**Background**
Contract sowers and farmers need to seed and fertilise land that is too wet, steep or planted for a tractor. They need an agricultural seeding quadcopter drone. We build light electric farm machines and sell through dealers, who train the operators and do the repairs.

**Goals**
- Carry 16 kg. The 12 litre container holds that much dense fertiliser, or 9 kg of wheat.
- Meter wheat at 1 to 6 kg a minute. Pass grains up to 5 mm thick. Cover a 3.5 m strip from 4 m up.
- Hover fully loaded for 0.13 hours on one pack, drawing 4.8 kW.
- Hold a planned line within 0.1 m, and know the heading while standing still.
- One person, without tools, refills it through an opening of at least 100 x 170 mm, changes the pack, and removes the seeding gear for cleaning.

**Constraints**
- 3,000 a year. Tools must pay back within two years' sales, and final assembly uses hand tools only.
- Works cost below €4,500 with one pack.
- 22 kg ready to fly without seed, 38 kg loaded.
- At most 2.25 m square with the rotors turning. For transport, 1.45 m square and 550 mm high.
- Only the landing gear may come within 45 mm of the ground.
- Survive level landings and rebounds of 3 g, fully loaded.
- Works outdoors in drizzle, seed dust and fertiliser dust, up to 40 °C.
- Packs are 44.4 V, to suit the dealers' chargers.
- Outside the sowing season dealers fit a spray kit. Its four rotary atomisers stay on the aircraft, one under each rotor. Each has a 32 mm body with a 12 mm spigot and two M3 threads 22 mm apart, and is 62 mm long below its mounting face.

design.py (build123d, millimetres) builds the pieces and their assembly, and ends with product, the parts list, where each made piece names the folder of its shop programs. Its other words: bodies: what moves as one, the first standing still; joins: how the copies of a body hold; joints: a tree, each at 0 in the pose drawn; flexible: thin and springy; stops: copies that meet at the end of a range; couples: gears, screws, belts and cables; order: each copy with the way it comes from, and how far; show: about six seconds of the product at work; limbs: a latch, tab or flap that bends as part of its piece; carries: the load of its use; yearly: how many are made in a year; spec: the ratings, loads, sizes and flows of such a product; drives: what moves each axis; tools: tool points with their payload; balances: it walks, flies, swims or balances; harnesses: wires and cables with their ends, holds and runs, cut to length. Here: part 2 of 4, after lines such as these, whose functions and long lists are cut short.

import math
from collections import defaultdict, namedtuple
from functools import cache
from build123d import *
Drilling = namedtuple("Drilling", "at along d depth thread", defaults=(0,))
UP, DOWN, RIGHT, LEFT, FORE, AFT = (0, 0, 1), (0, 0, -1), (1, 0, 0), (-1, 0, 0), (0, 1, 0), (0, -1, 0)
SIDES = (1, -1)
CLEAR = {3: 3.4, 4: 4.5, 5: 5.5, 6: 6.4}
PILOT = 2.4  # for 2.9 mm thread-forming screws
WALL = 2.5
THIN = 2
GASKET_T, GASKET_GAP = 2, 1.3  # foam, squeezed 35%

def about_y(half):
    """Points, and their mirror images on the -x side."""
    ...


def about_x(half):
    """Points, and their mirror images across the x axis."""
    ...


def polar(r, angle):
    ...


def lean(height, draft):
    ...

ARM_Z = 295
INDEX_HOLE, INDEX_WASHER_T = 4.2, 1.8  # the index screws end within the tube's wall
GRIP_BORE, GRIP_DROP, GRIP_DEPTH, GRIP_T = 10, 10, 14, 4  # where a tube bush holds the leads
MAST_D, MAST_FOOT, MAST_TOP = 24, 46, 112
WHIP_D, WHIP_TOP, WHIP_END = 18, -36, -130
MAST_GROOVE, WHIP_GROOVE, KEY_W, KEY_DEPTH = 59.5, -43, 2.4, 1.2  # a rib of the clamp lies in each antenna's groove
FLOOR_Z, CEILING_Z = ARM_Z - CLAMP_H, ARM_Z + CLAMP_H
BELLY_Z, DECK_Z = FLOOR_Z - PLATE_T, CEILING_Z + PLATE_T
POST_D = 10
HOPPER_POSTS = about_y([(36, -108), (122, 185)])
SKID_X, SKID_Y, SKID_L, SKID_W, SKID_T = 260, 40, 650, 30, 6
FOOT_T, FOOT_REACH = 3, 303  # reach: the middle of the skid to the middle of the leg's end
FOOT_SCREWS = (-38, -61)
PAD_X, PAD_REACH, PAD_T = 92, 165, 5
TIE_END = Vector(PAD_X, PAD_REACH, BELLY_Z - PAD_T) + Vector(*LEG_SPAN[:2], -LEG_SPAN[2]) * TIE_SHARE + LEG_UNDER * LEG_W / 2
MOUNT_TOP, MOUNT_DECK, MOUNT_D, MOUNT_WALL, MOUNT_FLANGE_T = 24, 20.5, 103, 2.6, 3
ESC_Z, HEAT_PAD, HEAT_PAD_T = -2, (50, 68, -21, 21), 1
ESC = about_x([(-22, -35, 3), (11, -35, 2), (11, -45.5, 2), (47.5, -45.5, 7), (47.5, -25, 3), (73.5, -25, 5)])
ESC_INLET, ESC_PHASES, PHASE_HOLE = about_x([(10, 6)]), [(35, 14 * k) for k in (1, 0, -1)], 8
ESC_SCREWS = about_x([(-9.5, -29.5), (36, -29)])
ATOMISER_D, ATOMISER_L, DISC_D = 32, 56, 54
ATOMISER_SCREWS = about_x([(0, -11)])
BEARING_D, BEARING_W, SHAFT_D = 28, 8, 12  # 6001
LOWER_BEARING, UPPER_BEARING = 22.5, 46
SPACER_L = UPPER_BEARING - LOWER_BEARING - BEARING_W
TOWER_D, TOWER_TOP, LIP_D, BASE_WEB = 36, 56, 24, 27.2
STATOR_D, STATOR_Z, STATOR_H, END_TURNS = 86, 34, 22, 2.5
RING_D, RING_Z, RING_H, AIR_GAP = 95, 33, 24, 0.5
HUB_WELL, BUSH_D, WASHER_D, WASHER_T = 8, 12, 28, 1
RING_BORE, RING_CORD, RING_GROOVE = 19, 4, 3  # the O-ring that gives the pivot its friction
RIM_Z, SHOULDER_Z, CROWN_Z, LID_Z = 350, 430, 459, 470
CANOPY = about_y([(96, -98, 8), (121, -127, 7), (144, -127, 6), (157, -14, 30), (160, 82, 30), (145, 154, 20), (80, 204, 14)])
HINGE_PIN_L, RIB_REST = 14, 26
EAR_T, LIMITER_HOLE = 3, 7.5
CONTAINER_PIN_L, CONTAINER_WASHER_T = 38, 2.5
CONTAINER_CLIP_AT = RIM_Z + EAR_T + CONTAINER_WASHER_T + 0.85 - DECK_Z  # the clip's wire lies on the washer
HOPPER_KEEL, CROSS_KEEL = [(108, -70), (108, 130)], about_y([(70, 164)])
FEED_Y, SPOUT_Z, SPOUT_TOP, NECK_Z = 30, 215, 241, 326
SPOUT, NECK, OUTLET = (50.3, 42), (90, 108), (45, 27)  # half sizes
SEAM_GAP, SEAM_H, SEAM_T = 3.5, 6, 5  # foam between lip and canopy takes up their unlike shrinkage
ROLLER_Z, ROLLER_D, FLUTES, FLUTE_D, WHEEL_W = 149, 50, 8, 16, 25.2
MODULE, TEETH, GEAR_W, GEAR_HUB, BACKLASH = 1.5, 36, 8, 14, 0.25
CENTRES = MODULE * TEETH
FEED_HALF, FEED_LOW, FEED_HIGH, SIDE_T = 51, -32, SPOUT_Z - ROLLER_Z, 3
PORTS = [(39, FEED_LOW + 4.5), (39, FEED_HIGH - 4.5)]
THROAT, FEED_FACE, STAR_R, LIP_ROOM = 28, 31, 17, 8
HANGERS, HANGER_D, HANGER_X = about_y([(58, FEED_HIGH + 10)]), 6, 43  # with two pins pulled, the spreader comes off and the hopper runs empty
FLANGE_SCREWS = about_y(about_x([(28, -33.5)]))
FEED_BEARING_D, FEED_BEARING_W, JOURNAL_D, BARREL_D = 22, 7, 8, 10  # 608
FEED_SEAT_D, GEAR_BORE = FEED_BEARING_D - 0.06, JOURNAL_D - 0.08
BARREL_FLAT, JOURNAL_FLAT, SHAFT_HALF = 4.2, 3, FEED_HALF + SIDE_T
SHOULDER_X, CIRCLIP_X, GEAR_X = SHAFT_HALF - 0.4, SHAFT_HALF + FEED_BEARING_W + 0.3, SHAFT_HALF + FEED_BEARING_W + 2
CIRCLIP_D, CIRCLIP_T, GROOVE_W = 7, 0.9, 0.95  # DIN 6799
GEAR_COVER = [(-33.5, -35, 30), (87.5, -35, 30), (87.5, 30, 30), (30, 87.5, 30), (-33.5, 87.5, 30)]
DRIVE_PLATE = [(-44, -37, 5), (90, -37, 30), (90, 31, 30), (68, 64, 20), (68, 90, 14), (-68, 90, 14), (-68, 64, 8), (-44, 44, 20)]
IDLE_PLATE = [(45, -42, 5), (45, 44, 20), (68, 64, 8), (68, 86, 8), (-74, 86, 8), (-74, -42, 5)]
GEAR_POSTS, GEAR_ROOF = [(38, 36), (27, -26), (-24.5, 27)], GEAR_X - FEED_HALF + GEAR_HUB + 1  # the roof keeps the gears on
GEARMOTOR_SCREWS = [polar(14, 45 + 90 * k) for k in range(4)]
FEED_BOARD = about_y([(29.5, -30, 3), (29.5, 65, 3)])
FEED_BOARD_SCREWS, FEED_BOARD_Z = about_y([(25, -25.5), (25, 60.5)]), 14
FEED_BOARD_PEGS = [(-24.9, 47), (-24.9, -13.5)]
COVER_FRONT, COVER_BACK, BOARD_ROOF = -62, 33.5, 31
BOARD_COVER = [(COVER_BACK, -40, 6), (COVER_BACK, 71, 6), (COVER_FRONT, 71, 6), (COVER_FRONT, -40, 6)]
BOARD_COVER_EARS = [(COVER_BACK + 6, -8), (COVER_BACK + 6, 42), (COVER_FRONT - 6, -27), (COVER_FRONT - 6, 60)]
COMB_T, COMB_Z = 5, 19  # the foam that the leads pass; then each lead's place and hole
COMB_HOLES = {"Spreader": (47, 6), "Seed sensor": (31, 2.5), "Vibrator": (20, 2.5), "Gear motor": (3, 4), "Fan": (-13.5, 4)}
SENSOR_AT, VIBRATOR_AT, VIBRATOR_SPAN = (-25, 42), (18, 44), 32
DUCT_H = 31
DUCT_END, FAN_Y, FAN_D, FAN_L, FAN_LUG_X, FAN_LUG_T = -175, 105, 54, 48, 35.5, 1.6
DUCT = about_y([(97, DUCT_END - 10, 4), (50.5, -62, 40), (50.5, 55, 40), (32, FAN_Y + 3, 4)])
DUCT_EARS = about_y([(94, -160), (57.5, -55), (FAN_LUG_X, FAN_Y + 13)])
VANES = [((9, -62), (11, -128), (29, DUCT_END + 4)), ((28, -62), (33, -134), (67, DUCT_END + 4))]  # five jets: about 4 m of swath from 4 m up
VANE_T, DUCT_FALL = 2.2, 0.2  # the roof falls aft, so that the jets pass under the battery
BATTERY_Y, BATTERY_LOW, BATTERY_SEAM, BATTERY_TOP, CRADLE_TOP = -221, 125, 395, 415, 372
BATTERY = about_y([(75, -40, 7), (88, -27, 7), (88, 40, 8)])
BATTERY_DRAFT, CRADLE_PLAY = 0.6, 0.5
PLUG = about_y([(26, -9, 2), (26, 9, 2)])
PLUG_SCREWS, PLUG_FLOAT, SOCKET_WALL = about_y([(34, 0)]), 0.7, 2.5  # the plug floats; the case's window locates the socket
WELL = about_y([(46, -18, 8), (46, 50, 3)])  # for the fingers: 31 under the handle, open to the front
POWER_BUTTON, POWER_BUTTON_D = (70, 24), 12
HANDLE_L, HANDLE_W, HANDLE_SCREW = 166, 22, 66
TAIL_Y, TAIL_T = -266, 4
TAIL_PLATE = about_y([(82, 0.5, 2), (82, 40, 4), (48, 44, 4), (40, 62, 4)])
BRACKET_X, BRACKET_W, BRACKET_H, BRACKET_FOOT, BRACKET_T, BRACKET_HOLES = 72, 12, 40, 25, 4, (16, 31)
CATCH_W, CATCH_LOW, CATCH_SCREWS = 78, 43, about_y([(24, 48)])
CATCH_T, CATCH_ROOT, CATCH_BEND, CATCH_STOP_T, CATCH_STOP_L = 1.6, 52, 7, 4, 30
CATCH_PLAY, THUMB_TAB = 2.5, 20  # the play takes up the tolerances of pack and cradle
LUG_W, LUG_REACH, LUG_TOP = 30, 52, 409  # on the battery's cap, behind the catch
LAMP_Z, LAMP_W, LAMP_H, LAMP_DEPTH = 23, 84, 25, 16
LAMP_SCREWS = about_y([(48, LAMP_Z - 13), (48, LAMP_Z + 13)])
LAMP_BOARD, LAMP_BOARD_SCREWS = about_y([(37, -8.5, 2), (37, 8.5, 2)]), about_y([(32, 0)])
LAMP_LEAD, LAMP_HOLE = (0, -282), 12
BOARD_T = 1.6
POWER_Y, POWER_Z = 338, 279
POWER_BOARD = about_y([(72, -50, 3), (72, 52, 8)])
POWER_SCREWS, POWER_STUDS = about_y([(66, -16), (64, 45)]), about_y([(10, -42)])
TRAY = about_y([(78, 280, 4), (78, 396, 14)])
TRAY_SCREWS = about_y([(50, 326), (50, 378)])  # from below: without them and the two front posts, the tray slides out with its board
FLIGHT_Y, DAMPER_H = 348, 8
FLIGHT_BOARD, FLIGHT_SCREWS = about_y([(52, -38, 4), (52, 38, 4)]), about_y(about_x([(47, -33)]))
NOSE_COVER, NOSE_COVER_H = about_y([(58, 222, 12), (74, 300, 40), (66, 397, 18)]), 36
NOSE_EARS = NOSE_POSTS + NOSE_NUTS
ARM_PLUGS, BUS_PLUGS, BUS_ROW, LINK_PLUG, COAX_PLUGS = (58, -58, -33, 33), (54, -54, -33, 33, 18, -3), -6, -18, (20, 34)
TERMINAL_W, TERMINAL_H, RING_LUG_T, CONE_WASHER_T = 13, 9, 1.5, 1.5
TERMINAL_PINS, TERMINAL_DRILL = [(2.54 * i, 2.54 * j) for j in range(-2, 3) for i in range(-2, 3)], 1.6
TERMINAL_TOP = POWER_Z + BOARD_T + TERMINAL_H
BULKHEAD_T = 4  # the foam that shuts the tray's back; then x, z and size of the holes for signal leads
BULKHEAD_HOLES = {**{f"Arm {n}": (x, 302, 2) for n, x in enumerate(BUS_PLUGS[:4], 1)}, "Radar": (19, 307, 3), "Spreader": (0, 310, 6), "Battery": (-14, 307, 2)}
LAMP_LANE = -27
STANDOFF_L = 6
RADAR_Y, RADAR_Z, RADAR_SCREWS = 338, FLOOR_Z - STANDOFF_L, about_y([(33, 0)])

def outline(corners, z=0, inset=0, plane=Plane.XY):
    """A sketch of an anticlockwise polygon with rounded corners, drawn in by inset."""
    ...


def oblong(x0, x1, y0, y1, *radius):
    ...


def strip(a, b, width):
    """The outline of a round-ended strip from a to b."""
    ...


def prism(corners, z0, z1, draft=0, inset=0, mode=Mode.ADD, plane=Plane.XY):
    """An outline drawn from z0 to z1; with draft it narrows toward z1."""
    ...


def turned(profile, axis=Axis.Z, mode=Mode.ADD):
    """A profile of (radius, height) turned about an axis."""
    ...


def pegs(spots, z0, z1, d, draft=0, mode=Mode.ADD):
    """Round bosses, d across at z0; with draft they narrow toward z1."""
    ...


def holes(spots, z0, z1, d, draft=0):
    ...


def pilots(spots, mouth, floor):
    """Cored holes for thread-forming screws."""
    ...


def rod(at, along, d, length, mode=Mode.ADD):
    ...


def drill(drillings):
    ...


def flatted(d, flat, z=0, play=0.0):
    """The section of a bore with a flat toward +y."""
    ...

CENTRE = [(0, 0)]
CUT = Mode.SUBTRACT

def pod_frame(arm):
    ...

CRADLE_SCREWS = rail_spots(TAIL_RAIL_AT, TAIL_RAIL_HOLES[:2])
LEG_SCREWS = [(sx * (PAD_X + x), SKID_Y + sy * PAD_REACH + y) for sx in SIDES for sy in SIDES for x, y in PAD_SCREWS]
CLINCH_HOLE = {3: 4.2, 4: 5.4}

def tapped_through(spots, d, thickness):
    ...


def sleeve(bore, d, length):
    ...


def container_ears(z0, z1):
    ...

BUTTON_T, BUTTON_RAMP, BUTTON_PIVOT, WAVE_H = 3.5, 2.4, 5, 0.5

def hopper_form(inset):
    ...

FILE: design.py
def hopper_moulding():
    with BuildPart() as hopper:
        add(hopper_form(0))
        prism(CANOPY, RIM_Z - WALL, RIM_Z)
        container_ears(RIM_Z - WALL, RIM_Z)
        for s in SIDES:  # keels set the load down on the top plate
            prism(strip(*[(s * x, y) for x, y in HOPPER_KEEL], WALL), RIM_Z - WALL, DECK_Z, 0.7)
            prism(strip(*[(s * HANGER_X, FEED_Y + k * (HANGERS[0][0] + 7)) for k in SIDES], 4), SPOUT_Z + 46, SPOUT_Z + 0.5, 0.6)  # lugs for the spreader
        prism(strip(*CROSS_KEEL, WALL), RIM_Z - WALL, DECK_Z, 0.7)  # holds the front of the seam shut
        add(hopper_form(WALL), mode=CUT)
        with BuildPart():  # the lip that carries the seam seal
            prism(CANOPY, RIM_Z, RIM_Z + SEAM_H + 1, 1, WALL + SEAM_GAP)
            prism(CANOPY, RIM_Z + SEAM_H + 1, RIM_Z, 1, WALL + SEAM_GAP + 1.7, CUT)
        pegs(HOPPER_POSTS, RIM_Z - WALL, DECK_Z, 12.6, 1)
        holes(HOPPER_POSTS, RIM_Z, DECK_Z, LIMITER_HOLE + 0.5, 0.6)
        prism(oblong(-OUTLET[0], OUTLET[0], FEED_Y - OUTLET[1], FEED_Y + OUTLET[1], 3), SPOUT_Z, SPOUT_Z + WALL, mode=CUT)
    return hopper.part


HANGER_HOLES = [Drilling((s * (HANGER_X + 3), FEED_Y + y, ROLLER_Z + z), (-s, 0, 0), HANGER_D + 0.2, 9) for s in SIDES for y, z in HANGERS]


def make_hopper():
    with BuildPart() as hopper:
        add(hopper_moulding())
        drill(HANGER_HOLES)
    return hopper.part


def make_seam_seal():
    with BuildPart() as seal:
        prism(CANOPY, RIM_Z, RIM_Z + SEAM_H, 1.5, WALL)
        prism(CANOPY, RIM_Z, RIM_Z + SEAM_H, 1.5, WALL + SEAM_T, CUT)
    return seal.part


def make_container_pin():
    """Stands on the top plate, screwed into a frame post; the container drops over it."""
    r = HANGER_D / 2
    with BuildPart() as pin:
        turned([(0, -10), (1.5, -10), (2, -9.5), (2, 0), (r, 0), (r, CONTAINER_PIN_L - 1), (r - 1, CONTAINER_PIN_L), (0, CONTAINER_PIN_L)])
        rod((-r, 0, CONTAINER_CLIP_AT), RIGHT, PIN_CLIP_D + 0.2, HANGER_D, CUT)
        for s in SIDES:  # flats for a 5 mm spanner
            prism(oblong(s * 2.5, s * 4, -4, 4), CONTAINER_PIN_L - 4, CONTAINER_PIN_L, mode=CUT)
    return pin.part


# ---- Spreader
BRUSH_SLOT, LIP_T = (36, 17, 21), 2  # its floor, and the brush's lower and upper side; the lip lies under the brush
FEED_AXES = [(0, 0), (0, CENTRES)]


def feeder_section():
    floor, low, high = BRUSH_SLOT
    jaw, back = low - LIP_T, ROLLER_D / 2 + LIP_ROOM
    return outline([(21.7, FEED_LOW, 0.5), (43.5, FEED_LOW, 1), (43.5, FEED_LOW + 9, 2), (27.4, FEED_LOW + 9, 1), (back + WALL, -10.8, 8),
                    (back + WALL, jaw - 6, 2), (floor + WALL, jaw - WALL, 1), (floor + WALL, high + WALL, 1), (FEED_FACE, high + WALL, 1),
                    (FEED_FACE, FEED_HIGH - 9, 1.5), (43.5, FEED_HIGH - 9, 2), (43.5, FEED_HIGH, 1), (THROAT, FEED_HIGH, 0.5), (THROAT, high, 0.5),
                    (floor, high), (floor, jaw), (back - 2, jaw, 0.5), (back - 2, jaw - WALL, 1), (back, jaw - 5, 2), (back, -10, 6),
                    (21.7, FEED_LOW + 5, 2)], plane=Plane.YZ)


def lip_section():
    """Covers more than one flute, and gives way to a grain that rides on a land."""
    (floor, low, _), r = BRUSH_SLOT, ROLLER_D / 2 + 0.5
    with BuildSketch(Plane.YZ) as section:
        Circle(r + LIP_T)
        Polygon(*oblong(0, floor, low - LIP_T, low), align=None)
        Circle(r, mode=CUT)
        Polygon(*oblong(20, floor, -4, low), align=None, mode=Mode.INTERSECT)
    return section.sketch


def make_metering_lip():
    with BuildPart() as lip:
        extrude(lip_section(), FEED_HALF - 0.2, both=True)
    return lip.part


WALL_TAPS = [*[Drilling((s * FEED_HALF, y, z), (-s, 0, 0), 4, 12, 9) for s in SIDES for y, z in PORTS],
             *[Drilling((x, y, FEED_LOW), UP, 4, 12, 10.5) for x, y in FLANGE_SCREWS if y > 0]]
FRONT_WALL_TAPS = [Drilling((SENSOR_AT[0], FEED_FACE, SENSOR_AT[1]), AFT, 12, 8.5, 5.5),
                   *[Drilling((VIBRATOR_AT[0] + s * VIBRATOR_SPAN / 2, FEED_FACE, VIBRATOR_AT[1]), AFT, 3, 6.5, 4.5) for s in SIDES]]


def feeder_wall(drillings):
    with BuildPart() as wall:
        extrude(feeder_section(), FEED_HALF, both=True)
        drill(drillings)
    return wall.part


def make_feeder_front_wall():
    return feeder_wall(WALL_TAPS + FRONT_WALL_TAPS)


def make_feeder_rear_wall():
    return feeder_wall(WALL_TAPS)


def side_plate(corners, stock):
    """A feeder side with its two bearing pockets; the close bore behind each is the dust lip."""
    top = SIDE_T + FEED_BEARING_W
    prism(corners, 0, SIDE_T, 1)
    pegs(FEED_AXES, SIDE_T, top, FEED_BEARING_D + 5.4, 1)
    holes(FEED_AXES, SIDE_T, top, FEED_SEAT_D - 2 * stock)
    holes(FEED_AXES, top, top - 1, FEED_BEARING_D + 1, 45)
    holes(FEED_AXES, SIDE_T - 0.8, SIDE_T, 19)
    holes(FEED_AXES, 0, SIDE_T, BARREL_D + 0.5)
    holes(about_y(PORTS), 0, SIDE_T, CLEAR[4])
    holes(HANGERS, 0, SIDE_T, HANGER_D + 0.3)


def make_drive_plate(stock=0.0):
    with BuildPart() as plate:
        side_plate(DRIVE_PLATE, stock)
        holes([(CENTRES, 0)], 0, SIDE_T, 22.1)
        holes([(CENTRES + x, y) for x, y in GEARMOTOR_SCREWS], 0, SIDE_T, CLEAR[3])
        pegs(GEAR_POSTS, SIDE_T, GEAR_ROOF, 6.6, 0.8)
        pilots(GEAR_POSTS, GEAR_ROOF, GEAR_ROOF - 12)
    return plate.part


def make_idle_plate(stock=0.0):
    with BuildPart() as plate:
        side_plate(IDLE_PLATE, stock)
        pegs(FEED_BOARD_SCREWS, SIDE_T, FEED_BOARD_Z, 6.4, 1)
        pilots(FEED_BOARD_SCREWS, FEED_BOARD_Z, SIDE_T)
        pegs(BOARD_COVER_EARS, 0, -5, 6.4, 1)
        pilots(BOARD_COVER_EARS, SIDE_T, -5)
    return plate.part


def cup_form(corners, z0, z1, draft, inset, edge):
    way = 1 if z1 > z0 else -1
    with BuildPart() as form:
        prism(corners, z0, z1 - way * inset, draft, inset)
        fillet(form.edges().group_by(Axis.Z)[-(way > 0)], edge - inset)
    return form.part


def cup(corners, z0, z1, draft, wall, edge):
    """A moulded shell, open at z0 and shut at z1, with a rounded edge there."""
    with BuildPart() as shell:
        add(cup_form(corners, z0, z1, draft, 0, edge))
        add(cup_form(corners, z0, z1, draft, wall, edge), mode=CUT)
    return shell.part


def make_gear_cover():
    with BuildPart() as cover:
        add(cup(GEAR_COVER, SIDE_T, GEAR_ROOF + THIN, 1.5, THIN, 3))
        holes(GEAR_POSTS, GEAR_ROOF, GEAR_ROOF + THIN, CLEAR[3])
    return cover.part


LEAD_NOTCH = [(-19, SIDE_T), (53, SIDE_T), (52, COMB_Z + 4, 2), (-18, COMB_Z + 4, 2)]


def board_cover_ears(z0, z1):
    for x, y in BOARD_COVER_EARS:
        prism(oblong(x + math.copysign(4.5, x), x - math.copysign(7.3, x), y - 5, y + 5, 0.6), z0, z1)
    holes(BOARD_COVER_EARS, z0, z1, CLEAR[3])


def make_board_cover():
    with BuildPart() as cover:
        add(cup(BOARD_COVER, SIDE_T, BOARD_ROOF + THIN, 1.5, THIN, 3))
        prism(LEAD_NOTCH, COVER_FRONT + 4.5, COVER_FRONT - 1.5, mode=CUT, plane=Plane.YZ)
        board_cover_ears(SIDE_T, SIDE_T + THIN)
    return cover.part


def make_cover_gasket():
    with BuildPart() as gasket:
        prism(BOARD_COVER, 0, GASKET_T, inset=-1)
        board_cover_ears(0, GASKET_T)
        prism(BOARD_COVER, 0, GASKET_T, inset=THIN + 0.3, mode=CUT)
    return gasket.part


def make_lead_seal():
    """Stands behind the cover's notch: x up the feeder, y out from the idle plate."""
    with BuildPart() as seal:
        prism(oblong(-22, 56, SIDE_T, BOARD_ROOF + GASKET_T), 0, COMB_T)
        for x, d in COMB_HOLES.values():
            holes([(x, COMB_Z)], 0, COMB_T, d)
    return seal.part


FEED_SHAFT_START, FEED_SHAFT_END = -CIRCLIP_X - 2.4, GEAR_X + GEAR_HUB - 1
FEED_SHAFT_PROFILE = [(3.5, FEED_SHAFT_START), (4, FEED_SHAFT_START + 0.5), (4, -SHOULDER_X), (5, -SHOULDER_X), (5, SHOULDER_X),
                      (4, SHOULDER_X), (4, FEED_SHAFT_END - 0.5), (3.5, FEED_SHAFT_END)]


def make_feeder_shaft():
    with BuildPart() as shaft:
        turned([(0, FEED_SHAFT_START), *FEED_SHAFT_PROFILE, (0, FEED_SHAFT_END)])
        for s in SIDES:
            turned(oblong(CIRCLIP_D / 2, JOURNAL_D, s * CIRCLIP_X, s * (CIRCLIP_X + GROOVE_W)), mode=CUT)
        prism(oblong(-6, 6, BARREL_FLAT, 6), -SHAFT_HALF, SHAFT_HALF, mode=CUT)
        prism(oblong(-6, 6, JOURNAL_FLAT, 6), GEAR_X, FEED_SHAFT_END, mode=CUT)
    return shaft.part


def wheel_bore():
    loft([flatted(BARREL_D, BARREL_FLAT, z, 0.05 + lean(z, 0.7)) for z in (-WHEEL_W / 2, 0, WHEEL_W / 2)], ruled=True, mode=CUT)


def flutes(z, inset, r=ROLLER_D / 2):
    with BuildSketch(Plane.XY.offset(z)) as section:
        Circle(r - inset)
        with PolarLocations(ROLLER_D / 2 - 0.5, FLUTES, 180 / FLUTES):
            Circle(FLUTE_D / 2 + inset, mode=CUT)
    return section.sketch


def make_cell_wheel():
    half = WHEEL_W / 2
    with BuildPart() as wheel:
        loft([flutes(z, lean(z, 0.7)) for z in (-half, 0, half)], ruled=True)
        for s in SIDES:
            with BuildPart(mode=CUT):
                loft([flutes(s * z, THIN + lean(half - z, 1), 21) for z in (1.2, half)], ruled=True)
                holes(CENTRE, 0, s * half, 15.2, 1)
        wheel_bore()
    return wheel.part


def make_agitator_star():
    half = WHEEL_W / 2
    with BuildPart() as star:
        turned([(0, -half), (7.3, -half), (7.5, 0), (7.3, half), (0, half)])
        for angle in (30, 90, 150):
            prism(strip(polar(STAR_R - 3, angle), polar(3 - STAR_R, angle), 6), 0, 3.5, 3)
        wheel_bore()
    return star.part


def gear_outline():
    pitch, pressure = CENTRES / 2, math.radians(20)
    base, root, tip = pitch * math.cos(pressure), pitch - 1.25 * MODULE, pitch + MODULE

    def half_angle(r):
        roll = math.acos(min(base / r, 1))
        return math.degrees((math.pi * MODULE - BACKLASH) / 4 / pitch + math.tan(pressure) - pressure - math.tan(roll) + roll)
    with BuildSketch() as teeth:
        with BuildLine():
            for k in range(TEETH):
                rise, fall = [[polar(r, 360 * k / TEETH - s * half_angle(r)) for r in (root, pitch, tip)] for s in SIDES]
                ThreePointArc(*rise)
                Line(rise[2], fall[2])
                ThreePointArc(*fall[::-1])
                Line(fall[0], polar(root, 360 * (k + 1) / TEETH - half_angle(root)))
        make_face()
    return teeth.sketch


@cache
def feeder_gear():
    with BuildPart() as gear:
        extrude(gear_outline(), GEAR_W)
        for face, web in ((0, 2.7), (GEAR_W, GEAR_W - 2.7)):
            turned([(6.8, face), (22.6, face), (22.4, web), (7, web)], mode=CUT)
        pegs(CENTRE, GEAR_W, GEAR_HUB, 13.6, 1)
        extrude(flatted(GEAR_BORE, JOURNAL_FLAT), GEAR_W, mode=CUT)
        loft([flatted(GEAR_BORE, JOURNAL_FLAT, z, lean(z - GEAR_W, 0.7)) for z in (GEAR_W, GEAR_HUB)], ruled=True, mode=CUT)
        holes(CENTRE, 0, 1.5, JOURNAL_D + 1, 45)
    return gear.part


def make_roller_gear():
    return feeder_gear()


def make_mating_gear():
    return feeder_gear()


def duct_form(inset, fall):
    """A half of the air way."""
    with BuildPart() as form:
        prism(DUCT, 0, DUCT_H - inset, 2, inset)
        if fall:
            split(bisect_by=Plane((0, -55, DUCT_H - inset), z_dir=(0, -fall, 1)), keep=Keep.BOTTOM)
    return form.part


def duct_skin(inset, fall):
    r = FAN_D / 2 + THIN - inset
    with BuildPart() as skin:
        turned([(0, FAN_Y), (r, FAN_Y), (r, FAN_Y + 20 - inset), (0, FAN_Y + 21.6 - inset)], Axis.Y)
        split(bisect_by=Plane.XY)
        add(duct_form(inset, fall))
        split(bisect_by=Plane((0, DUCT_END + inset, 0), z_dir=(0, 1, -0.1)))
    return skin.part


def vane(path):
    """The outline of a thin wall that runs aft and bends once."""
    a, b, c = [Vector(*p) for p in path]
    first, last = [Vector(-v.Y, v.X).normalized() * VANE_T / 2 for v in (b - a, c - b)]
    knee = (first + last) / (1 + first.normalized().dot(last.normalized()))
    return [(p.X, p.Y, r) for p, r in ((a - first, 1), (b - knee, 50), (c - last, 1), (c + last, 1), (b + knee, 50), (a + first, 1))]


def duct_half(bossed, fall):
    """A half of the duct with the fan's seat and the vanes that fan the seed out."""
    with BuildPart() as half:
        add(duct_skin(0, fall))
        for x, y in DUCT_EARS[:3]:
            prism(strip((-x, y), (x, y), 10), 0, EAR_T)
        if bossed:
            pegs(DUCT_EARS, 0, 9, 6.4, 1)
        with BuildPart(mode=CUT):
            add(duct_form(THIN, fall))
            for s in SIDES:
                for path in VANES:
                    prism(vane([(s * x, y) for x, y in path]), DUCT_H, 0, 0.7, mode=CUT)
        rod((0, FAN_Y - 2, 0), FORE, FAN_D - 3, 10, CUT)
        rod((0, FAN_Y + 3, 0), FORE, FAN_D, 20, CUT)
        prism(oblong(-50, 50, FAN_Y + 6.5, FAN_Y + 30), 0, FAN_LUG_T / 2, mode=CUT)  # for the fan's lugs
        holes(DUCT_EARS, 0, 9, PILOT if bossed else CLEAR[3])
    return half.part


def make_duct_top():
    with BuildPart() as top:
        add(duct_half(bossed=True, fall=DUCT_FALL))
        prism(oblong(-45, 45, -22, 22, 3), DUCT_H - THIN, DUCT_H, mode=CUT)
        prism(oblong(-49.3, 49.3, 23, 25.4), DUCT_H - 1, 2, 1)  # the weir's wake draws the seed in
        holes(FLANGE_SCREWS, DUCT_H - THIN, DUCT_H, CLEAR[4])
    return top.part


def make_duct_bottom():
    return duct_half(bossed=False, fall=0)


# ---- Battery and tail
def battery_inset(z):
    return lean(BATTERY_SEAM - z, BATTERY_DRAFT)


def make_battery_case():
    with BuildPart() as case:
        add(cup(BATTERY, BATTERY_SEAM, BATTERY_LOW, BATTERY_DRAFT, WALL, 3.5))
        prism(PLUG, BATTERY_LOW, BATTERY_LOW + WALL, inset=-SOCKET_WALL - 0.1, mode=CUT)
    return case.part


def make_battery_cap():
    with BuildPart() as cap:
        add(cup(BATTERY, BATTERY_SEAM, BATTERY_TOP, 1.5, 3, 3.6))
        with BuildPart():
            prism(WELL, BATTERY_TOP - 1, BATTERY_SEAM, 1.5, -WALL)
            add(cup_form(BATTERY, BATTERY_SEAM, BATTERY_TOP, 1.5, 1.5, 3.6), mode=Mode.INTERSECT)
        prism(WELL, BATTERY_TOP + 1, BATTERY_SEAM + WALL, 1.5, mode=CUT)
        for x, y in about_y(about_x([(56, 36.2)])):  # tabs that locate it in the case
            prism(oblong(x - 1, x + 1, y - math.copysign(2, y), y + math.copysign(1.1, y)), BATTERY_TOP - 2, BATTERY_SEAM - 3, 0.6)
        back = BATTERY[0][1]
        prism(oblong(-LUG_W / 2, LUG_W / 2, -LUG_REACH, back + WALL, 1), BATTERY_SEAM, LUG_TOP, 1.5)
        prism(oblong(WALL - LUG_W / 2, LUG_W / 2 - WALL, WALL - LUG_REACH, back + 0.5, 1), BATTERY_SEAM, LUG_TOP - WALL, 1, mode=CUT)
        holes(about_y([(HANDLE_SCREW, 0)]), BATTERY_TOP - 3, BATTERY_TOP, CLEAR[4])
        holes([POWER_BUTTON], BATTERY_TOP - 3, BATTERY_TOP, POWER_BUTTON_D + 0.1)
    return cap.part


def make_battery_cradle():
    outer = battery_inset(DECK_Z) - CRADLE_PLAY - THIN
    with BuildPart() as cradle:
        prism(BATTERY, DECK_Z, BATTERY_LOW - WALL, BATTERY_DRAFT, outer)
        prism(BATTERY, DECK_Z, CRADLE_TOP, BATTERY_DRAFT, outer - 0.8)
        prism(oblong(-107, 107, -17, 37, 5), DECK_Z, DECK_Z + EAR_T)
        for y in (2, 18):
            with BuildPart():  # gussets
                prism(about_y([(106, DECK_Z + EAR_T), (89.5, CRADLE_TOP - 6)]), -y - 2, -y + 2, plane=Plane.XZ)
                prism(oblong(-110, 110, y - 1.2, y + 1.2), DECK_Z, CRADLE_TOP, BATTERY_DRAFT, mode=Mode.INTERSECT)
        prism(BATTERY, CRADLE_TOP, BATTERY_LOW, BATTERY_DRAFT, battery_inset(CRADLE_TOP) - CRADLE_PLAY, CUT)
        prism(PLUG, BATTERY_LOW - WALL, BATTERY_LOW, inset=-PLUG_FLOAT, mode=CUT)
        pegs(PLUG_SCREWS, BATTERY_LOW - WALL, BATTERY_LOW - 10, 6.4, 1)
        holes(PLUG_SCREWS, BATTERY_LOW - 10, BATTERY_LOW, PILOT)
        holes(about_y([(62, 0)]), BATTERY_LOW - WALL, BATTERY_LOW, 20)  # drains
        holes([(x, y - BATTERY_Y) for x, y in CRADLE_SCREWS], DECK_Z, DECK_Z + EAR_T, CLEAR[4])
    return cradle.part


TAIL_TAPS = [*tapped_through(LAMP_SCREWS + [(x, LAMP_Z) for x, _ in LAMP_BOARD_SCREWS], 3, TAIL_T),
             *tapped_through(CATCH_SCREWS + about_y([(BRACKET_X, BRACKET_HOLES[1])]), 4, TAIL_T)]


def make_tail_plate():
    """y up from the deck, z aft."""
    with BuildPart() as plate:
        prism(TAIL_PLATE, 0, TAIL_T)
        drill(TAIL_TAPS)
    return plate.part


BRACKET_DRILLINGS = [Drilling((0, BRACKET_HOLES[0], BRACKET_T), DOWN, CLEAR[4], 7), Drilling((0, BRACKET_T, BRACKET_HOLES[1]), AFT, CLEAR[4], 7)]


def make_tail_bracket():
    with BuildPart() as bracket:
        prism([(0, 0), (BRACKET_FOOT, 0), (BRACKET_FOOT, BRACKET_T), (BRACKET_T, BRACKET_T), (BRACKET_T, BRACKET_H), (0, BRACKET_H)],
              -BRACKET_W / 2, BRACKET_W / 2, plane=Plane.YZ)
        drill(BRACKET_DRILLINGS)
    return bracket.part


CATCH_KNEE = LUG_TOP - DECK_Z + CATCH_PLAY + 3.5
CATCH_LIP = (CATCH_KNEE + 7, 5)


def make_battery_catch():
    """A spring leaf whose window drops over the battery's lug, so that a pull only stretches it: y up from the deck, z aft."""
    half, (top, flare) = CATCH_W / 2, CATCH_LIP
    with BuildPart() as catch:
        prism([(CATCH_LOW, 0), (CATCH_KNEE, 0), CATCH_LIP, (top, flare + WALL), (CATCH_KNEE - 0.7, CATCH_T), (CATCH_LOW, CATCH_T)],
              -half, half, plane=Plane.YZ)
        prism(oblong(-LUG_W / 2 - 1.5, LUG_W / 2 + 1.5, BATTERY_SEAM - DECK_Z - 1, LUG_TOP - DECK_Z + CATCH_PLAY, 0.5), 0, CATCH_T, mode=CUT)
        prism(oblong(-12.5, 12.5, CATCH_KNEE - 2.6, CATCH_KNEE - 0.2, 1), CATCH_T, THUMB_TAB, 0.7)
        holes(CATCH_SCREWS, 0, CATCH_T, CLEAR[4])
    return catch.part


CATCH_STOP_HOLES = [Drilling((x, y, CATCH_T + CATCH_STOP_T), DOWN, CLEAR[4], CATCH_STOP_T + 3) for x, y in CATCH_SCREWS]


def catch_stop_section():
    top, gap, back = CATCH_ROOT + CATCH_STOP_L, CATCH_T + lean(CATCH_STOP_L, CATCH_BEND), CATCH_T + CATCH_STOP_T
    return outline([(CATCH_LOW, CATCH_T), (CATCH_ROOT, CATCH_T), (top, gap, 0.5), (top, gap + THIN, 0.5), (CATCH_ROOT + 2, back), (CATCH_LOW, back, 0.5)],
                   plane=Plane.YZ)


def make_catch_stop():
    """Clamps the leaf's root and ends its travel."""
    with BuildPart() as stop:
        extrude(catch_stop_section(), CATCH_W / 2, both=True)
        drill(CATCH_STOP_HOLES)
    return stop.part


LAMP = oblong(-LAMP_W / 2, LAMP_W / 2, LAMP_Z - LAMP_H / 2, LAMP_Z + LAMP_H / 2, 5)
LAMP_NOTCH = [(-4.5, 0), (4.5, 0), (3.8, LAMP_DEPTH - 3.6, 1), (-3.8, LAMP_DEPTH - 3.6, 1)]


def make_tail_lens():
    with BuildPart() as lens:
        prism(oblong(-53, 53, LAMP_Z - 18, LAMP_Z + 18, 4), 0, THIN)
        prism(LAMP, 0, THIN, inset=1, mode=CUT)
        add(cup(LAMP, 0, LAMP_DEPTH, 2, THIN, 3.5))
        prism(LAMP_NOTCH, -LAMP_Z + 9, -LAMP_Z + 19, mode=CUT, plane=Plane.XZ)  # the way out for the lead
        holes(LAMP_SCREWS, 0, THIN, CLEAR[3])
    return lens.part


# ---- Nose
TRAY_TOP = CEILING_Z - GASKET_GAP
TRAY_NOTCH = [(-71, FLOOR_Z + 5, 3), (71, FLOOR_Z + 5, 3), (73.5, TRAY_TOP), (-73.5, TRAY_TOP)]


def make_avionics_tray():
    bosses = [(x, POWER_Y + y) for x, y in POWER_SCREWS]
    with BuildPart() as tray:
        add(cup(TRAY, TRAY_TOP, FLOOR_Z, 1, THIN, 2.8))
        prism(TRAY_NOTCH, -TRAY[0][1] + 1, -TRAY[0][1] - 4, mode=CUT, plane=Plane.XZ)
        pegs(bosses, FLOOR_Z + 1, POWER_Z, 6.6, 1)
        pilots(bosses, POWER_Z, FLOOR_Z + THIN)
        pegs(TRAY_SCREWS, FLOOR_Z + 1, FLOOR_Z + 8.5, 6.6, 1)
        holes(TRAY_SCREWS, FLOOR_Z, FLOOR_Z + 8.5, PILOT)
    return tray.part


def make_tray_gasket():
    with BuildPart() as gasket:
        prism(TRAY, 0, GASKET_T, inset=-1.5)
        prism(TRAY, 0, GASKET_T, inset=THIN + 1.5, mode=CUT)
        prism(oblong(-74, 74, TRAY[0][1] - 2, TRAY[0][1] + 6), 0, GASKET_T, mode=CUT)
        split(bisect_by=Plane((0, TRAY[0][1], 0), z_dir=FORE))
    return gasket.part


def make_tray_bulkhead():
    """Closes round the plugs and leads: y up, z aft. Its knife slits are left out"""
    plug_z = POWER_Z + BOARD_T
    top = TRAY_TOP + GASKET_T  # the top plate presses it down as far as the tray's gasket
    with BuildPart() as wall:
        prism(oblong(-TRAY[0][0], TRAY[0][0], FLOOR_Z, top), 0, BULKHEAD_T)
        for x in ARM_PLUGS:
            prism(oblong(x - 10.6, x + 10.6, plug_z, plug_z + 10.4), 0, BULKHEAD_T, mode=CUT)
        holes([(x, TERMINAL_TOP + 4) for x, _ in POWER_STUDS], 0, BULKHEAD_T, 11.5)
        for x, z, d in BULKHEAD_HOLES.values():
            holes([(x, z)], 0, BULKHEAD_T, d)
        for x in (LAMP_LANE, *[s * x for s in SIDES for x in COAX_PLUGS]):
            prism(oblong(x - 1.2, x + 1.2, CEILING_Z - 2.6, top), 0, BULKHEAD_T, mode=CUT)
    return wall.part


def make_nose_cover():
    with BuildPart() as cover:
        for x, y in NOSE_EARS:
            prism(strip((x, y), (x, y - 10) if abs(x) < 60 else (x - math.copysign(14, x), y), 13), 0, THIN)
        pegs(NOSE_EARS, 0, -GASKET_GAP, POST_D, 5)  # feet on the top plate take the screws' force and set the gasket's squeeze
        holes(NOSE_EARS, -GASKET_GAP, THIN, CLEAR[4])
        prism(NOSE_COVER, 0, THIN, inset=1, mode=CUT)
        add(cup(NOSE_COVER, 0, NOSE_COVER_H, 5, THIN, 8))
    return cover.part


def make_nose_gasket():
    with BuildPart() as gasket:
        prism(NOSE_COVER, 0, GASKET_T, inset=-1)
        prism(NOSE_COVER, 0, GASKET_T, inset=THIN + 1.5, mode=CUT)
    return gasket.part


def board(corners, screws, *more_holes):
    with BuildPart() as laminate:
        prism(corners, 0, BOARD_T)
        for spots, d in ((screws, 3.2), *more_holes):
            holes(spots, 0, BOARD_T, d)
    return laminate.part


def make_motor_controller_board():
    return board(ESC, ESC_SCREWS, (ESC_INLET + ESC_PHASES, 3.75))

def make_power_board():
    return board(POWER_BOARD, POWER_SCREWS, ([(x + u, y + v) for x, y in POWER_STUDS for u, v in TERMINAL_PINS], TERMINAL_DRILL))


def make_flight_controller_board():
    return board(FLIGHT_BOARD, FLIGHT_SCREWS)


def make_spreader_board():
    return board(FEED_BOARD, FEED_BOARD_SCREWS, (FEED_BOARD_PEGS, 3))


def make_tail_lamp_board():
    return board(LAMP_BOARD, LAMP_BOARD_SCREWS)


# ---- Bought parts
HEADS = {"ISO4762": {3: (5.5, 3, 2.5), 4: (7, 4, 3), 6: (10, 6, 5)}, "ISO7380": {3: (5.7, 1.65, 2), 4: (7.6, 2.2, 2.5), 5: (9.5, 2.75, 3), 6: (10.5, 3.3, 4)}}


def machine_screw(standard, d, length):
    head, high, key = HEADS[standard][d]
    crown = [(0.5, 0.9), (0.45, 1)] if standard == "ISO4762" else [(0.5, 0.15), (0.42, 0.6), (0.26, 1)]
    with BuildPart() as screw:
        turned([(0, -length), (0.38 * d, -length), (d / 2, 0.12 * d - length), (d / 2, 0), (head / 2, 0), *[(r * head, z * high) for r, z in crown], (0, high)])
        with BuildSketch(Plane.XY.offset(high)):
            RegularPolygon(key / 2, 6, major_radius=False)
        extrude(amount=-0.55 * high, mode=CUT)
    return screw.part


def lathe_shape(profile):
    with BuildPart() as shape:
        turned(profile)
    return shape.part


def make_cover_screw():
    return machine_screw("ISO7380", 3, 6)


def make_pod_screw():
    return machine_screw("ISO7380", 3, 8)


def make_bracket_screw():
    return machine_screw("ISO7380", 4, 8)


def make_frame_screw():
    return machine_screw("ISO7380", 4, 10)


def make_index_screw():
    return machine_screw("ISO7380", 4, 12)


def make_hub_screw():
    return machine_screw("ISO4762", 4, 14)


def make_mount_screw():
    return machine_screw("ISO4762", 4, 20)


def make_clamp_bolt():
    return machine_screw("ISO4762", 4, 60)


def make_leg_screw():
    return machine_screw("ISO7380", 5, 8)


def make_pivot_bolt():
    return machine_screw("ISO7380", 6, 25)


def make_tapping_screw():
    return lathe_shape([(0, -9.5), (0.3, -9.5), (1.45, -7.2), (1.45, 0), (2.75, 0), (2.75, 1.4), (1.8, 2.4), (1.2, 2.4), (0, 1.1)])


def clinch_nut(d, body, high):
    return lathe_shape([(d / 2, -0.9), (CLINCH_HOLE[d] / 2, -0.9), (CLINCH_HOLE[d] / 2, 0), (body / 2, 0), (body / 2, high), (d / 2, high)])


def make_clinch_nut():
    return clinch_nut(4, 7.9, 2)


def make_small_clinch_nut():
    return clinch_nut(3, 6.3, 1.5)


def make_radar_standoff():
    return sleeve(3, CLINCH_HOLE[3], STANDOFF_L)


def make_container_washer():
    return sleeve(HANGER_D + 0.1, 14, CONTAINER_WASHER_T)


def make_button_screw():
    r, neck = BUTTON_PIVOT / 2, BUTTON_T + WAVE_H
    with BuildPart() as screw:
        turned([(0, -5), (1.6, -5), (2, -4.6), (2, 0), (r, 0), (r, neck), (4.5, neck), (4.5, neck + 1.6), (4.1, neck + 2), (0, neck + 2)])
        with BuildSketch(Plane.XY.offset(neck + 2)):
            RegularPolygon(1.25, 6, major_radius=False)
        extrude(amount=-1.8, mode=CUT)
    return screw.part


def make_shaft_circlip():
    with BuildPart() as clip:
        add(sleeve(CIRCLIP_D, 14, CIRCLIP_T))
        prism(about_x([(0, -2.9), (2.2, -2.9), (8, -3.3)]), 0, CIRCLIP_T, mode=CUT)
    return clip.part


def make_blade_friction_ring():
    with BuildPart() as ring:
        Torus((RING_BORE + RING_CORD) / 2, RING_CORD / 2)
    return ring.part


def make_battery_terminal():
    """A brass block; its 25 pins are left out"""
    with BuildPart() as block:
        Box(TERMINAL_W, TERMINAL_W, TERMINAL_H, align=(Align.CENTER, Align.CENTER, Align.MIN))
        holes(CENTRE, 1, TERMINAL_H, 6)
    return block.part


def make_terminal_screw():
    return machine_screw("ISO4762", 6, 10)


def make_index_washer():
    return sleeve(4.4, 7.6, INDEX_WASHER_T)


def make_terminal_washer():
    return sleeve(6.4, 14, CONE_WASHER_T)


def make_shaft_nut():
    with BuildPart() as nut:
        with BuildSketch():
            RegularPolygon(9, 6, major_radius=False)
        extrude(amount=6)
        turned([(6, 0), (8.9, 0), (10.5, 1.1), (10.5, 4.9), (8.9, 6), (6, 6)], mode=Mode.INTERSECT)
    return nut.part


def make_motor_bearing_inner():
    return sleeve(SHAFT_D, 17.1, BEARING_W)


def make_motor_bearing_outer():
    return sleeve(17.2, BEARING_D, BEARING_W)


def make_feeder_bearing_inner():
    return sleeve(JOURNAL_D, 12.5, FEED_BEARING_W)


def make_feeder_bearing_outer():
    return sleeve(12.6, FEED_BEARING_D, FEED_BEARING_W)


def make_blade_washer():
    return sleeve(BUSH_D + 0.1, WASHER_D, WASHER_T)


def make_wave_spring():
    return sleeve(5.3, 9, WAVE_H)


def make_button_insert():
    return lathe_shape(oblong(2, 2.5, -6, 0))


def make_hinge_pin():
    half = [(0, 0), (1.2, 0), (1.5, 0.3), (1.5, HINGE_PIN_L / 3), (1.54, HINGE_PIN_L / 3 + 0.5)]
    return lathe_shape([*half, *[(r, HINGE_PIN_L - z) for r, z in reversed(half)]])


def make_motor_stator():
    middle = Plane.XY.offset(STATOR_Z + STATOR_H / 2)
    with BuildPart() as stator:
        with BuildSketch(middle):
            Circle(STATOR_D / 2)
            Circle(STATOR_D / 2 - 1.5, mode=CUT)
            with PolarLocations(STATOR_D / 2, 24, 7.5):
                Rectangle(5, 2, mode=CUT)
            Circle(29)
            Circle(TOWER_D / 2 + 0.02, mode=CUT)
            with PolarLocations(23.5, 12):
                Circle(3, mode=CUT)
            with PolarLocations(35, 24):
                Rectangle(14, 3.5)
        extrude(amount=STATOR_H / 2, both=True)
        with BuildSketch(middle):  # coils
            with PolarLocations(35.3, 24):
                Rectangle(11, 7.2)
        extrude(amount=STATOR_H / 2 + END_TURNS, both=True)
    return stator.part


def make_motor_magnet_ring():
    with BuildPart() as ring:
        with BuildSketch(Plane.XY.offset(RING_Z)):
            Circle(RING_D / 2)
            Circle(STATOR_D / 2 + AIR_GAP, mode=CUT)
            with PolarLocations(STATOR_D / 2, 28):
                Rectangle(5, 1.5, mode=CUT)
        extrude(amount=RING_H)
    return ring.part


def make_phase_grommet():
    r, bore = PHASE_HOLE / 2, 2.65
    return lathe_shape([(bore, MOUNT_TOP - 1.5), (r, MOUNT_TOP - 1.5), (r + 0.6, MOUNT_TOP), (r + 0.3, MOUNT_TOP), (r + 0.1, BASE_WEB), (r + 1.5, BASE_WEB),
                        (r + 1.5, BASE_WEB + 1), (bore, BASE_WEB + 1)])


SMA_D, SMA_MOUTH = 6.35, -10


def make_coax_socket():
    """An elbow jack, mouth downward."""
    return lathe_shape([(0, SMA_MOUTH), (SMA_D / 2, SMA_MOUTH), (SMA_D / 2, 0), (4.5, 0), (4.5, 6), (0, 6)])


def make_coax_nut():
    with BuildPart() as nut:
        with BuildSketch():
            RegularPolygon(4, 6, major_radius=False)
            Circle(SMA_D / 2, mode=CUT)
        extrude(amount=2)
    return nut.part


def make_lamp_grommet():
    r = LAMP_HOLE / 2
    return lathe_shape([(r - 1.2, -3), (r - 0.2, -3), (r + 0.2, -2.5), (r + 0.2, 0), (r + 1.5, 0), (r + 1.5, 1), (r - 1.2, 1)])


def make_thermal_pad():
    with BuildPart() as pad:
        prism(oblong(*HEAT_PAD, 3), ESC_Z, ESC_Z + HEAT_PAD_T)
    return pad.part


def make_atomiser_motor():
    r = ATOMISER_D / 2
    with BuildPart() as case:
        turned([(0, 3), (6, 3), (6, 0), (r, 0), (r, -14), (r - 0.8, -15), (r - 0.8, 6 - ATOMISER_L), (r + 1.5, 4 - ATOMISER_L), (r + 1.5, -ATOMISER_L),
                (2.05, -ATOMISER_L), (2.05, 12 - ATOMISER_L), (0, 12 - ATOMISER_L)])
        holes(ATOMISER_SCREWS, -8, 0, 3)
        rod((2 - r, 0, -34), LEFT, 7, 11)  # the feed nipple, capped while the spray kit is off
    return case.part


def make_atomiser_disc():
    r = DISC_D / 2
    return lathe_shape([(x, z - ATOMISER_L) for x, z in ((0, 12), (2, 12), (2, -2), (r - 7, -2), (r, 0), (r, -1.2), (r - 7, -3.6), (6, -3.6), (5, -6), (0, -6))])


def antenna_groove(r, z):
    return [(r, z - KEY_W / 2 - 0.05), (r - KEY_DEPTH - 0.1, z - KEY_W / 4), (r - KEY_DEPTH - 0.1, z + KEY_W / 4), (r, z + KEY_W / 2 + 0.05)]


def make_rtk_antenna():
    r = MAST_D / 2
    return lathe_shape([(0, MAST_FOOT), (r, MAST_FOOT), *antenna_groove(r, MAST_GROOVE), (r, MAST_TOP - 1.5), (r - 1.5, MAST_TOP), (0, MAST_TOP)])


def make_radio_antenna():
    r = WHIP_D / 2
    return lathe_shape([(0, WHIP_TOP), (r, WHIP_TOP), *antenna_groove(r, WHIP_GROOVE)[::-1], (r, WHIP_END + 30), (r - 2, WHIP_END + 2), (r - 4, WHIP_END), (0, WHIP_END)])


GEARMOTOR_D, GEARMOTOR_L, GEARMOTOR_SHAFT = 36, 80, 25


def make_gear_motor():
    r = GEARMOTOR_D / 2
    with BuildPart() as case:
        turned([(0, -8), (4.05, -8), (4.05, 2), (11, 2), (11, 0), (r, 0), (r, -30), (r - 0.6, -30), (r - 0.6, 10 - GEARMOTOR_L),
                (r - 2, 10 - GEARMOTOR_L), (r - 2, -GEARMOTOR_L), (0, -GEARMOTOR_L)])
        holes(GEARMOTOR_SCREWS, -7, 0, 3)
    return case.part


def make_gear_motor_shaft():
    with BuildPart() as shaft:
        pegs(CENTRE, -8, GEARMOTOR_SHAFT, JOURNAL_D)
        prism(oblong(-5, 5, JOURNAL_FLAT, 5), GEAR_X - FEED_HALF, GEARMOTOR_SHAFT, mode=CUT)
    return shaft.part


def make_strip_brush():
    floor, low, high = BRUSH_SLOT
    with BuildPart() as brush:
        prism([(17.9, low + 0.7), (THROAT, low + 0.7), (THROAT, low), (floor, low), (floor, high - 0.05), (THROAT, high - 0.05), (THROAT, high - 0.7),
               (14.9, high - 0.7)], 0.2 - FEED_HALF, FEED_HALF - 0.2, plane=Plane.YZ)
    return brush.part


PIN_CLIP_AT, PIN_CLIP_D = -2 * SHAFT_HALF - 1.5, 1.6


def make_release_pin():
    r, tip = HANGER_D / 2, PIN_CLIP_AT - 5.5
    with BuildPart() as pin:
        turned([(0, tip), (r - 1, tip), (r, tip + 2), (r, 0), (5, 0), (5, 1.5), (4.5, 2), (0, 2)])
        rod((-r, 0, PIN_CLIP_AT), RIGHT, PIN_CLIP_D + 0.2, HANGER_D, CUT)
    return pin.part


def make_pin_clip():
    with BuildPart() as clip:
        with BuildLine() as path:
            FilletPolyline((-8, 0), (22, 0), (22, 9), (15, 9), (4.4, 1.8), (0, 4.5), (-4.4, 1.8), (-9, 6), radius=2)
        with BuildSketch(Plane(path.line @ 0, z_dir=path.line % 0)):
            Circle(PIN_CLIP_D / 2)
        sweep(path=path.line)
    return clip.part


SENSOR_L, SENSOR_NOSE = 36, FEED_FACE - THROAT


def make_seed_sensor():
    return lathe_shape([(0, 0), (6, 0), (6, SENSOR_NOSE), (8.5, SENSOR_NOSE), (8.5, SENSOR_NOSE + 4), (6, SENSOR_NOSE + 4),
                        (6, SENSOR_L - 6), (3, SENSOR_L), (0, SENSOR_L)])


def make_vibrator():
    with BuildPart() as unit:
        prism(oblong(-20, 20, -7, 7, 3), 0, 3)
        rod((-11, 0, 8), RIGHT, 13, 22)
        holes(about_y([(VIBRATOR_SPAN / 2, 0)]), 0, 3, CLEAR[3])
    return unit.part


def make_fan_shroud():
    r = FAN_D / 2
    with BuildPart() as shroud:
        turned([(r - 1.5, 0), (r, 0), (r, FAN_L - 7), (r + 3.5, FAN_L - 1), (r + 2.5, FAN_L), (r - 1.5, FAN_L - 6)])
        turned([(0, -14), (7, -12), (13, 0), (13, 26), (2.05, 26), (2.05, 12), (0, 12)])
        for angle in (0, 120, 240):
            prism(strip(polar(12, angle), polar(r - 1.2, angle), 1.6), 3, 22)
        for angle in range(0, 360, 60):  # inlet guard
            prism(strip(polar(5.5, angle), polar(r + 1.9, angle), 1.6), FAN_L - 0.5, FAN_L + 1)
        for ring in (5, 13, 21):
            turned(oblong(ring - 0.8, ring + 0.8, FAN_L - 0.3, FAN_L + 1.2))
        for s in SIDES:
            prism(oblong(s * (r - 1), s * (FAN_LUG_X + 5), -FAN_LUG_T / 2, FAN_LUG_T / 2), 4, 18)
            rod((s * FAN_LUG_X, -2, 10), FORE, CLEAR[3], 4, CUT)
    return shroud.part


def make_fan_impeller():
    with BuildPart() as impeller:
        for k in range(7):
            with Locations(Rot(0, 0, 360 * k / 7) * Pos(18, 0, 32) * Rot(35, 0, 0)):
                Box(15, 13, 1)
        pegs(CENTRE, 20, 44, FAN_D - 4, mode=Mode.INTERSECT)
        turned([(0, 12), (2, 12), (2, 26.5), (13, 26.5), (13, 37), (8, 44), (0, 47)])
    return impeller.part


PACK, PACK_LOW, PACK_TOP, PLUG_TOP = (73, 33), 150, 384, 141


def make_battery_manager():
    with BuildPart() as unit:
        prism(oblong(-PACK[0], PACK[0], -PACK[1], PACK[1], 4), BATTERY_LOW + WALL, PACK_LOW)
        prism(PLUG, BATTERY_LOW + 0.3, BATTERY_LOW + WALL, inset=-SOCKET_WALL)
        prism(PLUG, BATTERY_LOW, PLUG_TOP, inset=-0.1, mode=CUT)
    return unit.part


def make_cell_stack():
    cell = 2 * PACK[1] / 12
    with BuildPart() as stack:
        with BuildSketch(Plane.XY.offset(PACK_LOW)):
            Rectangle(2 * PACK[0] - 6, 2 * PACK[1] - 2)
            with GridLocations(0, cell, 1, 12):
                Rectangle(2 * PACK[0], cell - 0.5)
        extrude(amount=PACK_TOP - PACK_LOW)
    return stack.part


def make_cell_pad():
    with BuildPart() as pad:
        prism(oblong(-42, 42, -16, 28), PACK_TOP, BATTERY_SEAM)
    return pad.part


def cell_cushion(cell, wall, width, plane):
    """Foam between the cells and the tapered case, as it sits."""
    low, high = PACK_TOP - 110, PACK_TOP - 10
    with BuildPart() as pad:
        prism([(cell, low), *[(wall - WALL - battery_inset(z), z) for z in (low, high)], (cell, high)], -width / 2, width / 2, plane=plane)
    return pad.part


def make_cell_edge_pad():
    return cell_cushion(PACK[0], BATTERY[2][0], 30, Plane.XZ)


def make_cell_face_pad():
    return cell_cushion(PACK[1] - 0.25, BATTERY[2][1], 120, Plane.YZ)


def make_battery_handle():
    half = HANDLE_L / 2
    with BuildPart() as handle:
        prism(about_y([(26, 14, 40), (47, 0), (half, 0), (half, 9, 2), (48, 9, 10), (28, 21, 50)]), -HANDLE_W / 2, HANDLE_W / 2, plane=Plane.XZ)
        holes(about_y([(HANDLE_SCREW, 0)]), 0, 8.2, 4)
    return handle.part


LEAD_Z = BATTERY_LOW - 21


def make_battery_plug():
    with BuildPart() as plug:
        prism(PLUG, LEAD_Z - 7, PLUG_TOP)
        chamfer(plug.edges().group_by(Axis.Z)[-1], 1.8)
        prism(oblong(-41, 41, -8, 8, 3), BATTERY_LOW - 10, BATTERY_LOW - WALL - 0.2)
        holes(PLUG_SCREWS, BATTERY_LOW - 10, BATTERY_LOW, 6.4 + 2 * PLUG_FLOAT)
    return plug.part


def make_plug_washer():
    return sleeve(3.2, 12, 1)


def make_power_button():
    r = POWER_BUTTON_D / 2
    return lathe_shape([(0, -13), (r, -13), (r, 0), (r + 1.5, 0), (r + 0.7, 1.2), (r - 1.5, 1.2), (r - 1.5, 0.6), (0, 0.6)])


def make_damper():
    return lathe_shape([(0, -5), (1.5, -5), (1.5, 0), (4, 0), (4, DAMPER_H), (1.5, DAMPER_H), (1.5, 2.5), (0, 2.5)])


def make_height_radar():
    with BuildPart() as radar:
        prism(oblong(-27, 27, -35, 35, 6), 0, -18, 3)
        prism(strip(*RADAR_SCREWS, 10), 0, -3)
        holes(RADAR_SCREWS, -3, 0, CLEAR[3])
    return radar.part


CLIP_BORE, CLIP_REACH, ARM_CLIP_REACH = 19, 16, 11


def p_clip(bore, reach):
    """The leads run along y."""
    r = bore / 2 + 1.5
    with BuildPart() as clip:
        prism(oblong(-5, reach, -5, 5), 0, -3)
        rod((reach, -5, -r - 0.1), FORE, 2 * r, 10)
        rod((reach, -5, -r - 0.1), FORE, bore, 10, CUT)
        holes(CENTRE, -3, 0, CLEAR[3])
    return clip.part


def make_lead_clip():
    return p_clip(CLIP_BORE, CLIP_REACH)


def make_arm_lead_clip():
    return p_clip(GRIP_BORE, ARM_CLIP_REACH)


# ---- Where each copy stands, and the order in which they go together
PLACES, BODIES = defaultdict(list), defaultdict(list, frame=[])
JOINS, JOINTS, DRIVES, STOPS = [], [], [], []
FLIP = Rot(180, 0, 0)


def point(frame, *xyz):
    return [round(v, 3) for v in (frame * Pos(*xyz)).position]


def heading(frame, way):
    return [round(v, 6) for v in (frame * Pos(*way)).position - frame.position]


def facing(origin, x_dir, z_dir):
    return Plane(origin, x_dir, z_dir).location


def on_top(spots, z):
    return [Pos(x, y, z) for x, y in spots]


def beneath(spots, z):
    return [Pos(x, y, z) * FLIP for x, y in spots]


class Bench:
    """The steps of one assembly or sub-assembly."""

    def __init__(self, name=None):
        self.name, self.steps = name, []

    def fit(self, piece, frame=Location(), spots=(Location(),), way=UP, travel=80, body=None, along_with=False):
        first = len(PLACES[piece]) + 1
        PLACES[piece] += [frame * spot for spot in spots]
        copies = [f"{piece}-{first + k}" for k in range(len(spots))]
        if body:
            BODIES[body] += copies
        if along_with:
            self.steps[-1]["put"] += copies
        else:
            self.step(list(copies), heading(frame, way), travel)
        return copies if len(copies) > 1 else copies[0]

    def step(self, copies, way, travel):
        started = any("put" in s for s in self.steps)
        self.steps.append({"put": copies, "from": way, "travel": travel} if started else {"put": copies})

    def take(self, group, way=UP, travel=150):
        self.steps.append({"group": group.name, "steps": group.steps})
        self.step(["@" + group.name], list(way), travel)


def join(how, base, *copies):
    JOINS.extend([copy, base, how] for copy in copies)


def hinge(name, on, frame, at=(0, 0, 0), axis=UP, **more):
    JOINTS.append({"name": name, "type": "hinge", "on": on, "moves": name, "at": point(frame, *at), "axis": heading(frame, axis), **more})


def build_landing_gear(main):
    soles = []
    for sy in SIDES:
        jig = Bench(f"leg weldment {'front' if sy > 0 else 'rear'}")
        tie = jig.fit("Leg tie", Pos(0, SKID_Y + sy * TIE_END.Y, TIE_END.Z) * Rot(0, 0, 90 - 90 * sy))
        for sx in SIDES:
            low, high = Vector(sx * SKID_X, SKID_Y + sy * FOOT_REACH, SKID_T + FOOT_T), Vector(sx * PAD_X, SKID_Y + sy * PAD_REACH, BELLY_Z - PAD_T)
            soles.append(Pos(low.X, low.Y, SKID_T) * Rot(0, 0, 90 * sy))
            leg = jig.fit("Leg", spots=[facing((low + high) / 2, high - low, Vector(UP).cross(high - low))])
            join("weld", leg, tie, jig.fit("Foot", soles[-1], way=DOWN), jig.fit("Leg pad", Pos(high) * Rot(0, 0, 90 - 90 * sx)))  # TIG fillets
        main.take(jig, DOWN)
    main.fit("Leg screw", spots=on_top(LEG_SCREWS, FLOOR_Z))
    main.fit("Skid", spots=[Pos(s * SKID_X, SKID_Y, 0) * Rot(0, 0, 90) for s in SIDES], way=DOWN)
    main.fit("Leg screw", spots=[sole * Pos(x, 0, FOOT_T) for sole in soles for x in FOOT_SCREWS], travel=15)


def build_motor(n, arm):
    pod, rotor, motor, bell = pod_frame(arm), f"rotor {n}", Bench(f"motor {n}"), Bench(f"bell {n}")
    spin = Pos(arm.x, arm.y, ARM_Z) * Rot(0, 0, arm.parked)
    base = motor.fit("Motor base", pod)
    join("press", base, *motor.fit("Phase grommet", pod, on_top(ESC_PHASES, 0)))
    stator = motor.fit("Motor stator", pod)
    join("glue", base, stator)
    for z in (UPPER_BEARING, LOWER_BEARING):
        join("press", base, motor.fit("Motor bearing outer", pod * Pos(0, 0, z), way=DOWN))  # a light fit with retaining compound
        motor.fit("Motor bearing inner", pod * Pos(0, 0, z), body=rotor, along_with=True)
        if z == UPPER_BEARING:
            motor.fit("Outer spacer", pod * Pos(0, 0, z - SPACER_L), way=DOWN)
            motor.fit("Inner spacer", pod * Pos(0, 0, z - SPACER_L), way=DOWN, body=rotor)
    drum = bell.fit("Motor bell", spin, body=rotor)
    ring = bell.fit("Motor magnet ring", spin, way=DOWN, body=rotor)
    join("glue", drum, ring)
    join("press", drum, bell.fit("Motor shaft", spin, body=rotor))
    motor.take(bell)
    motor.fit("Shaft nut", spin * Pos(0, 0, LOWER_BEARING - 6), way=DOWN, body=rotor)
    hinge(rotor, "frame", pod, (0, 0, UPPER_BEARING))
    DRIVES.append({"joint": rotor, "by": [stator, ring], "rated": 4.9, "peak": 8, "speed": 3200 * 6})
    return motor
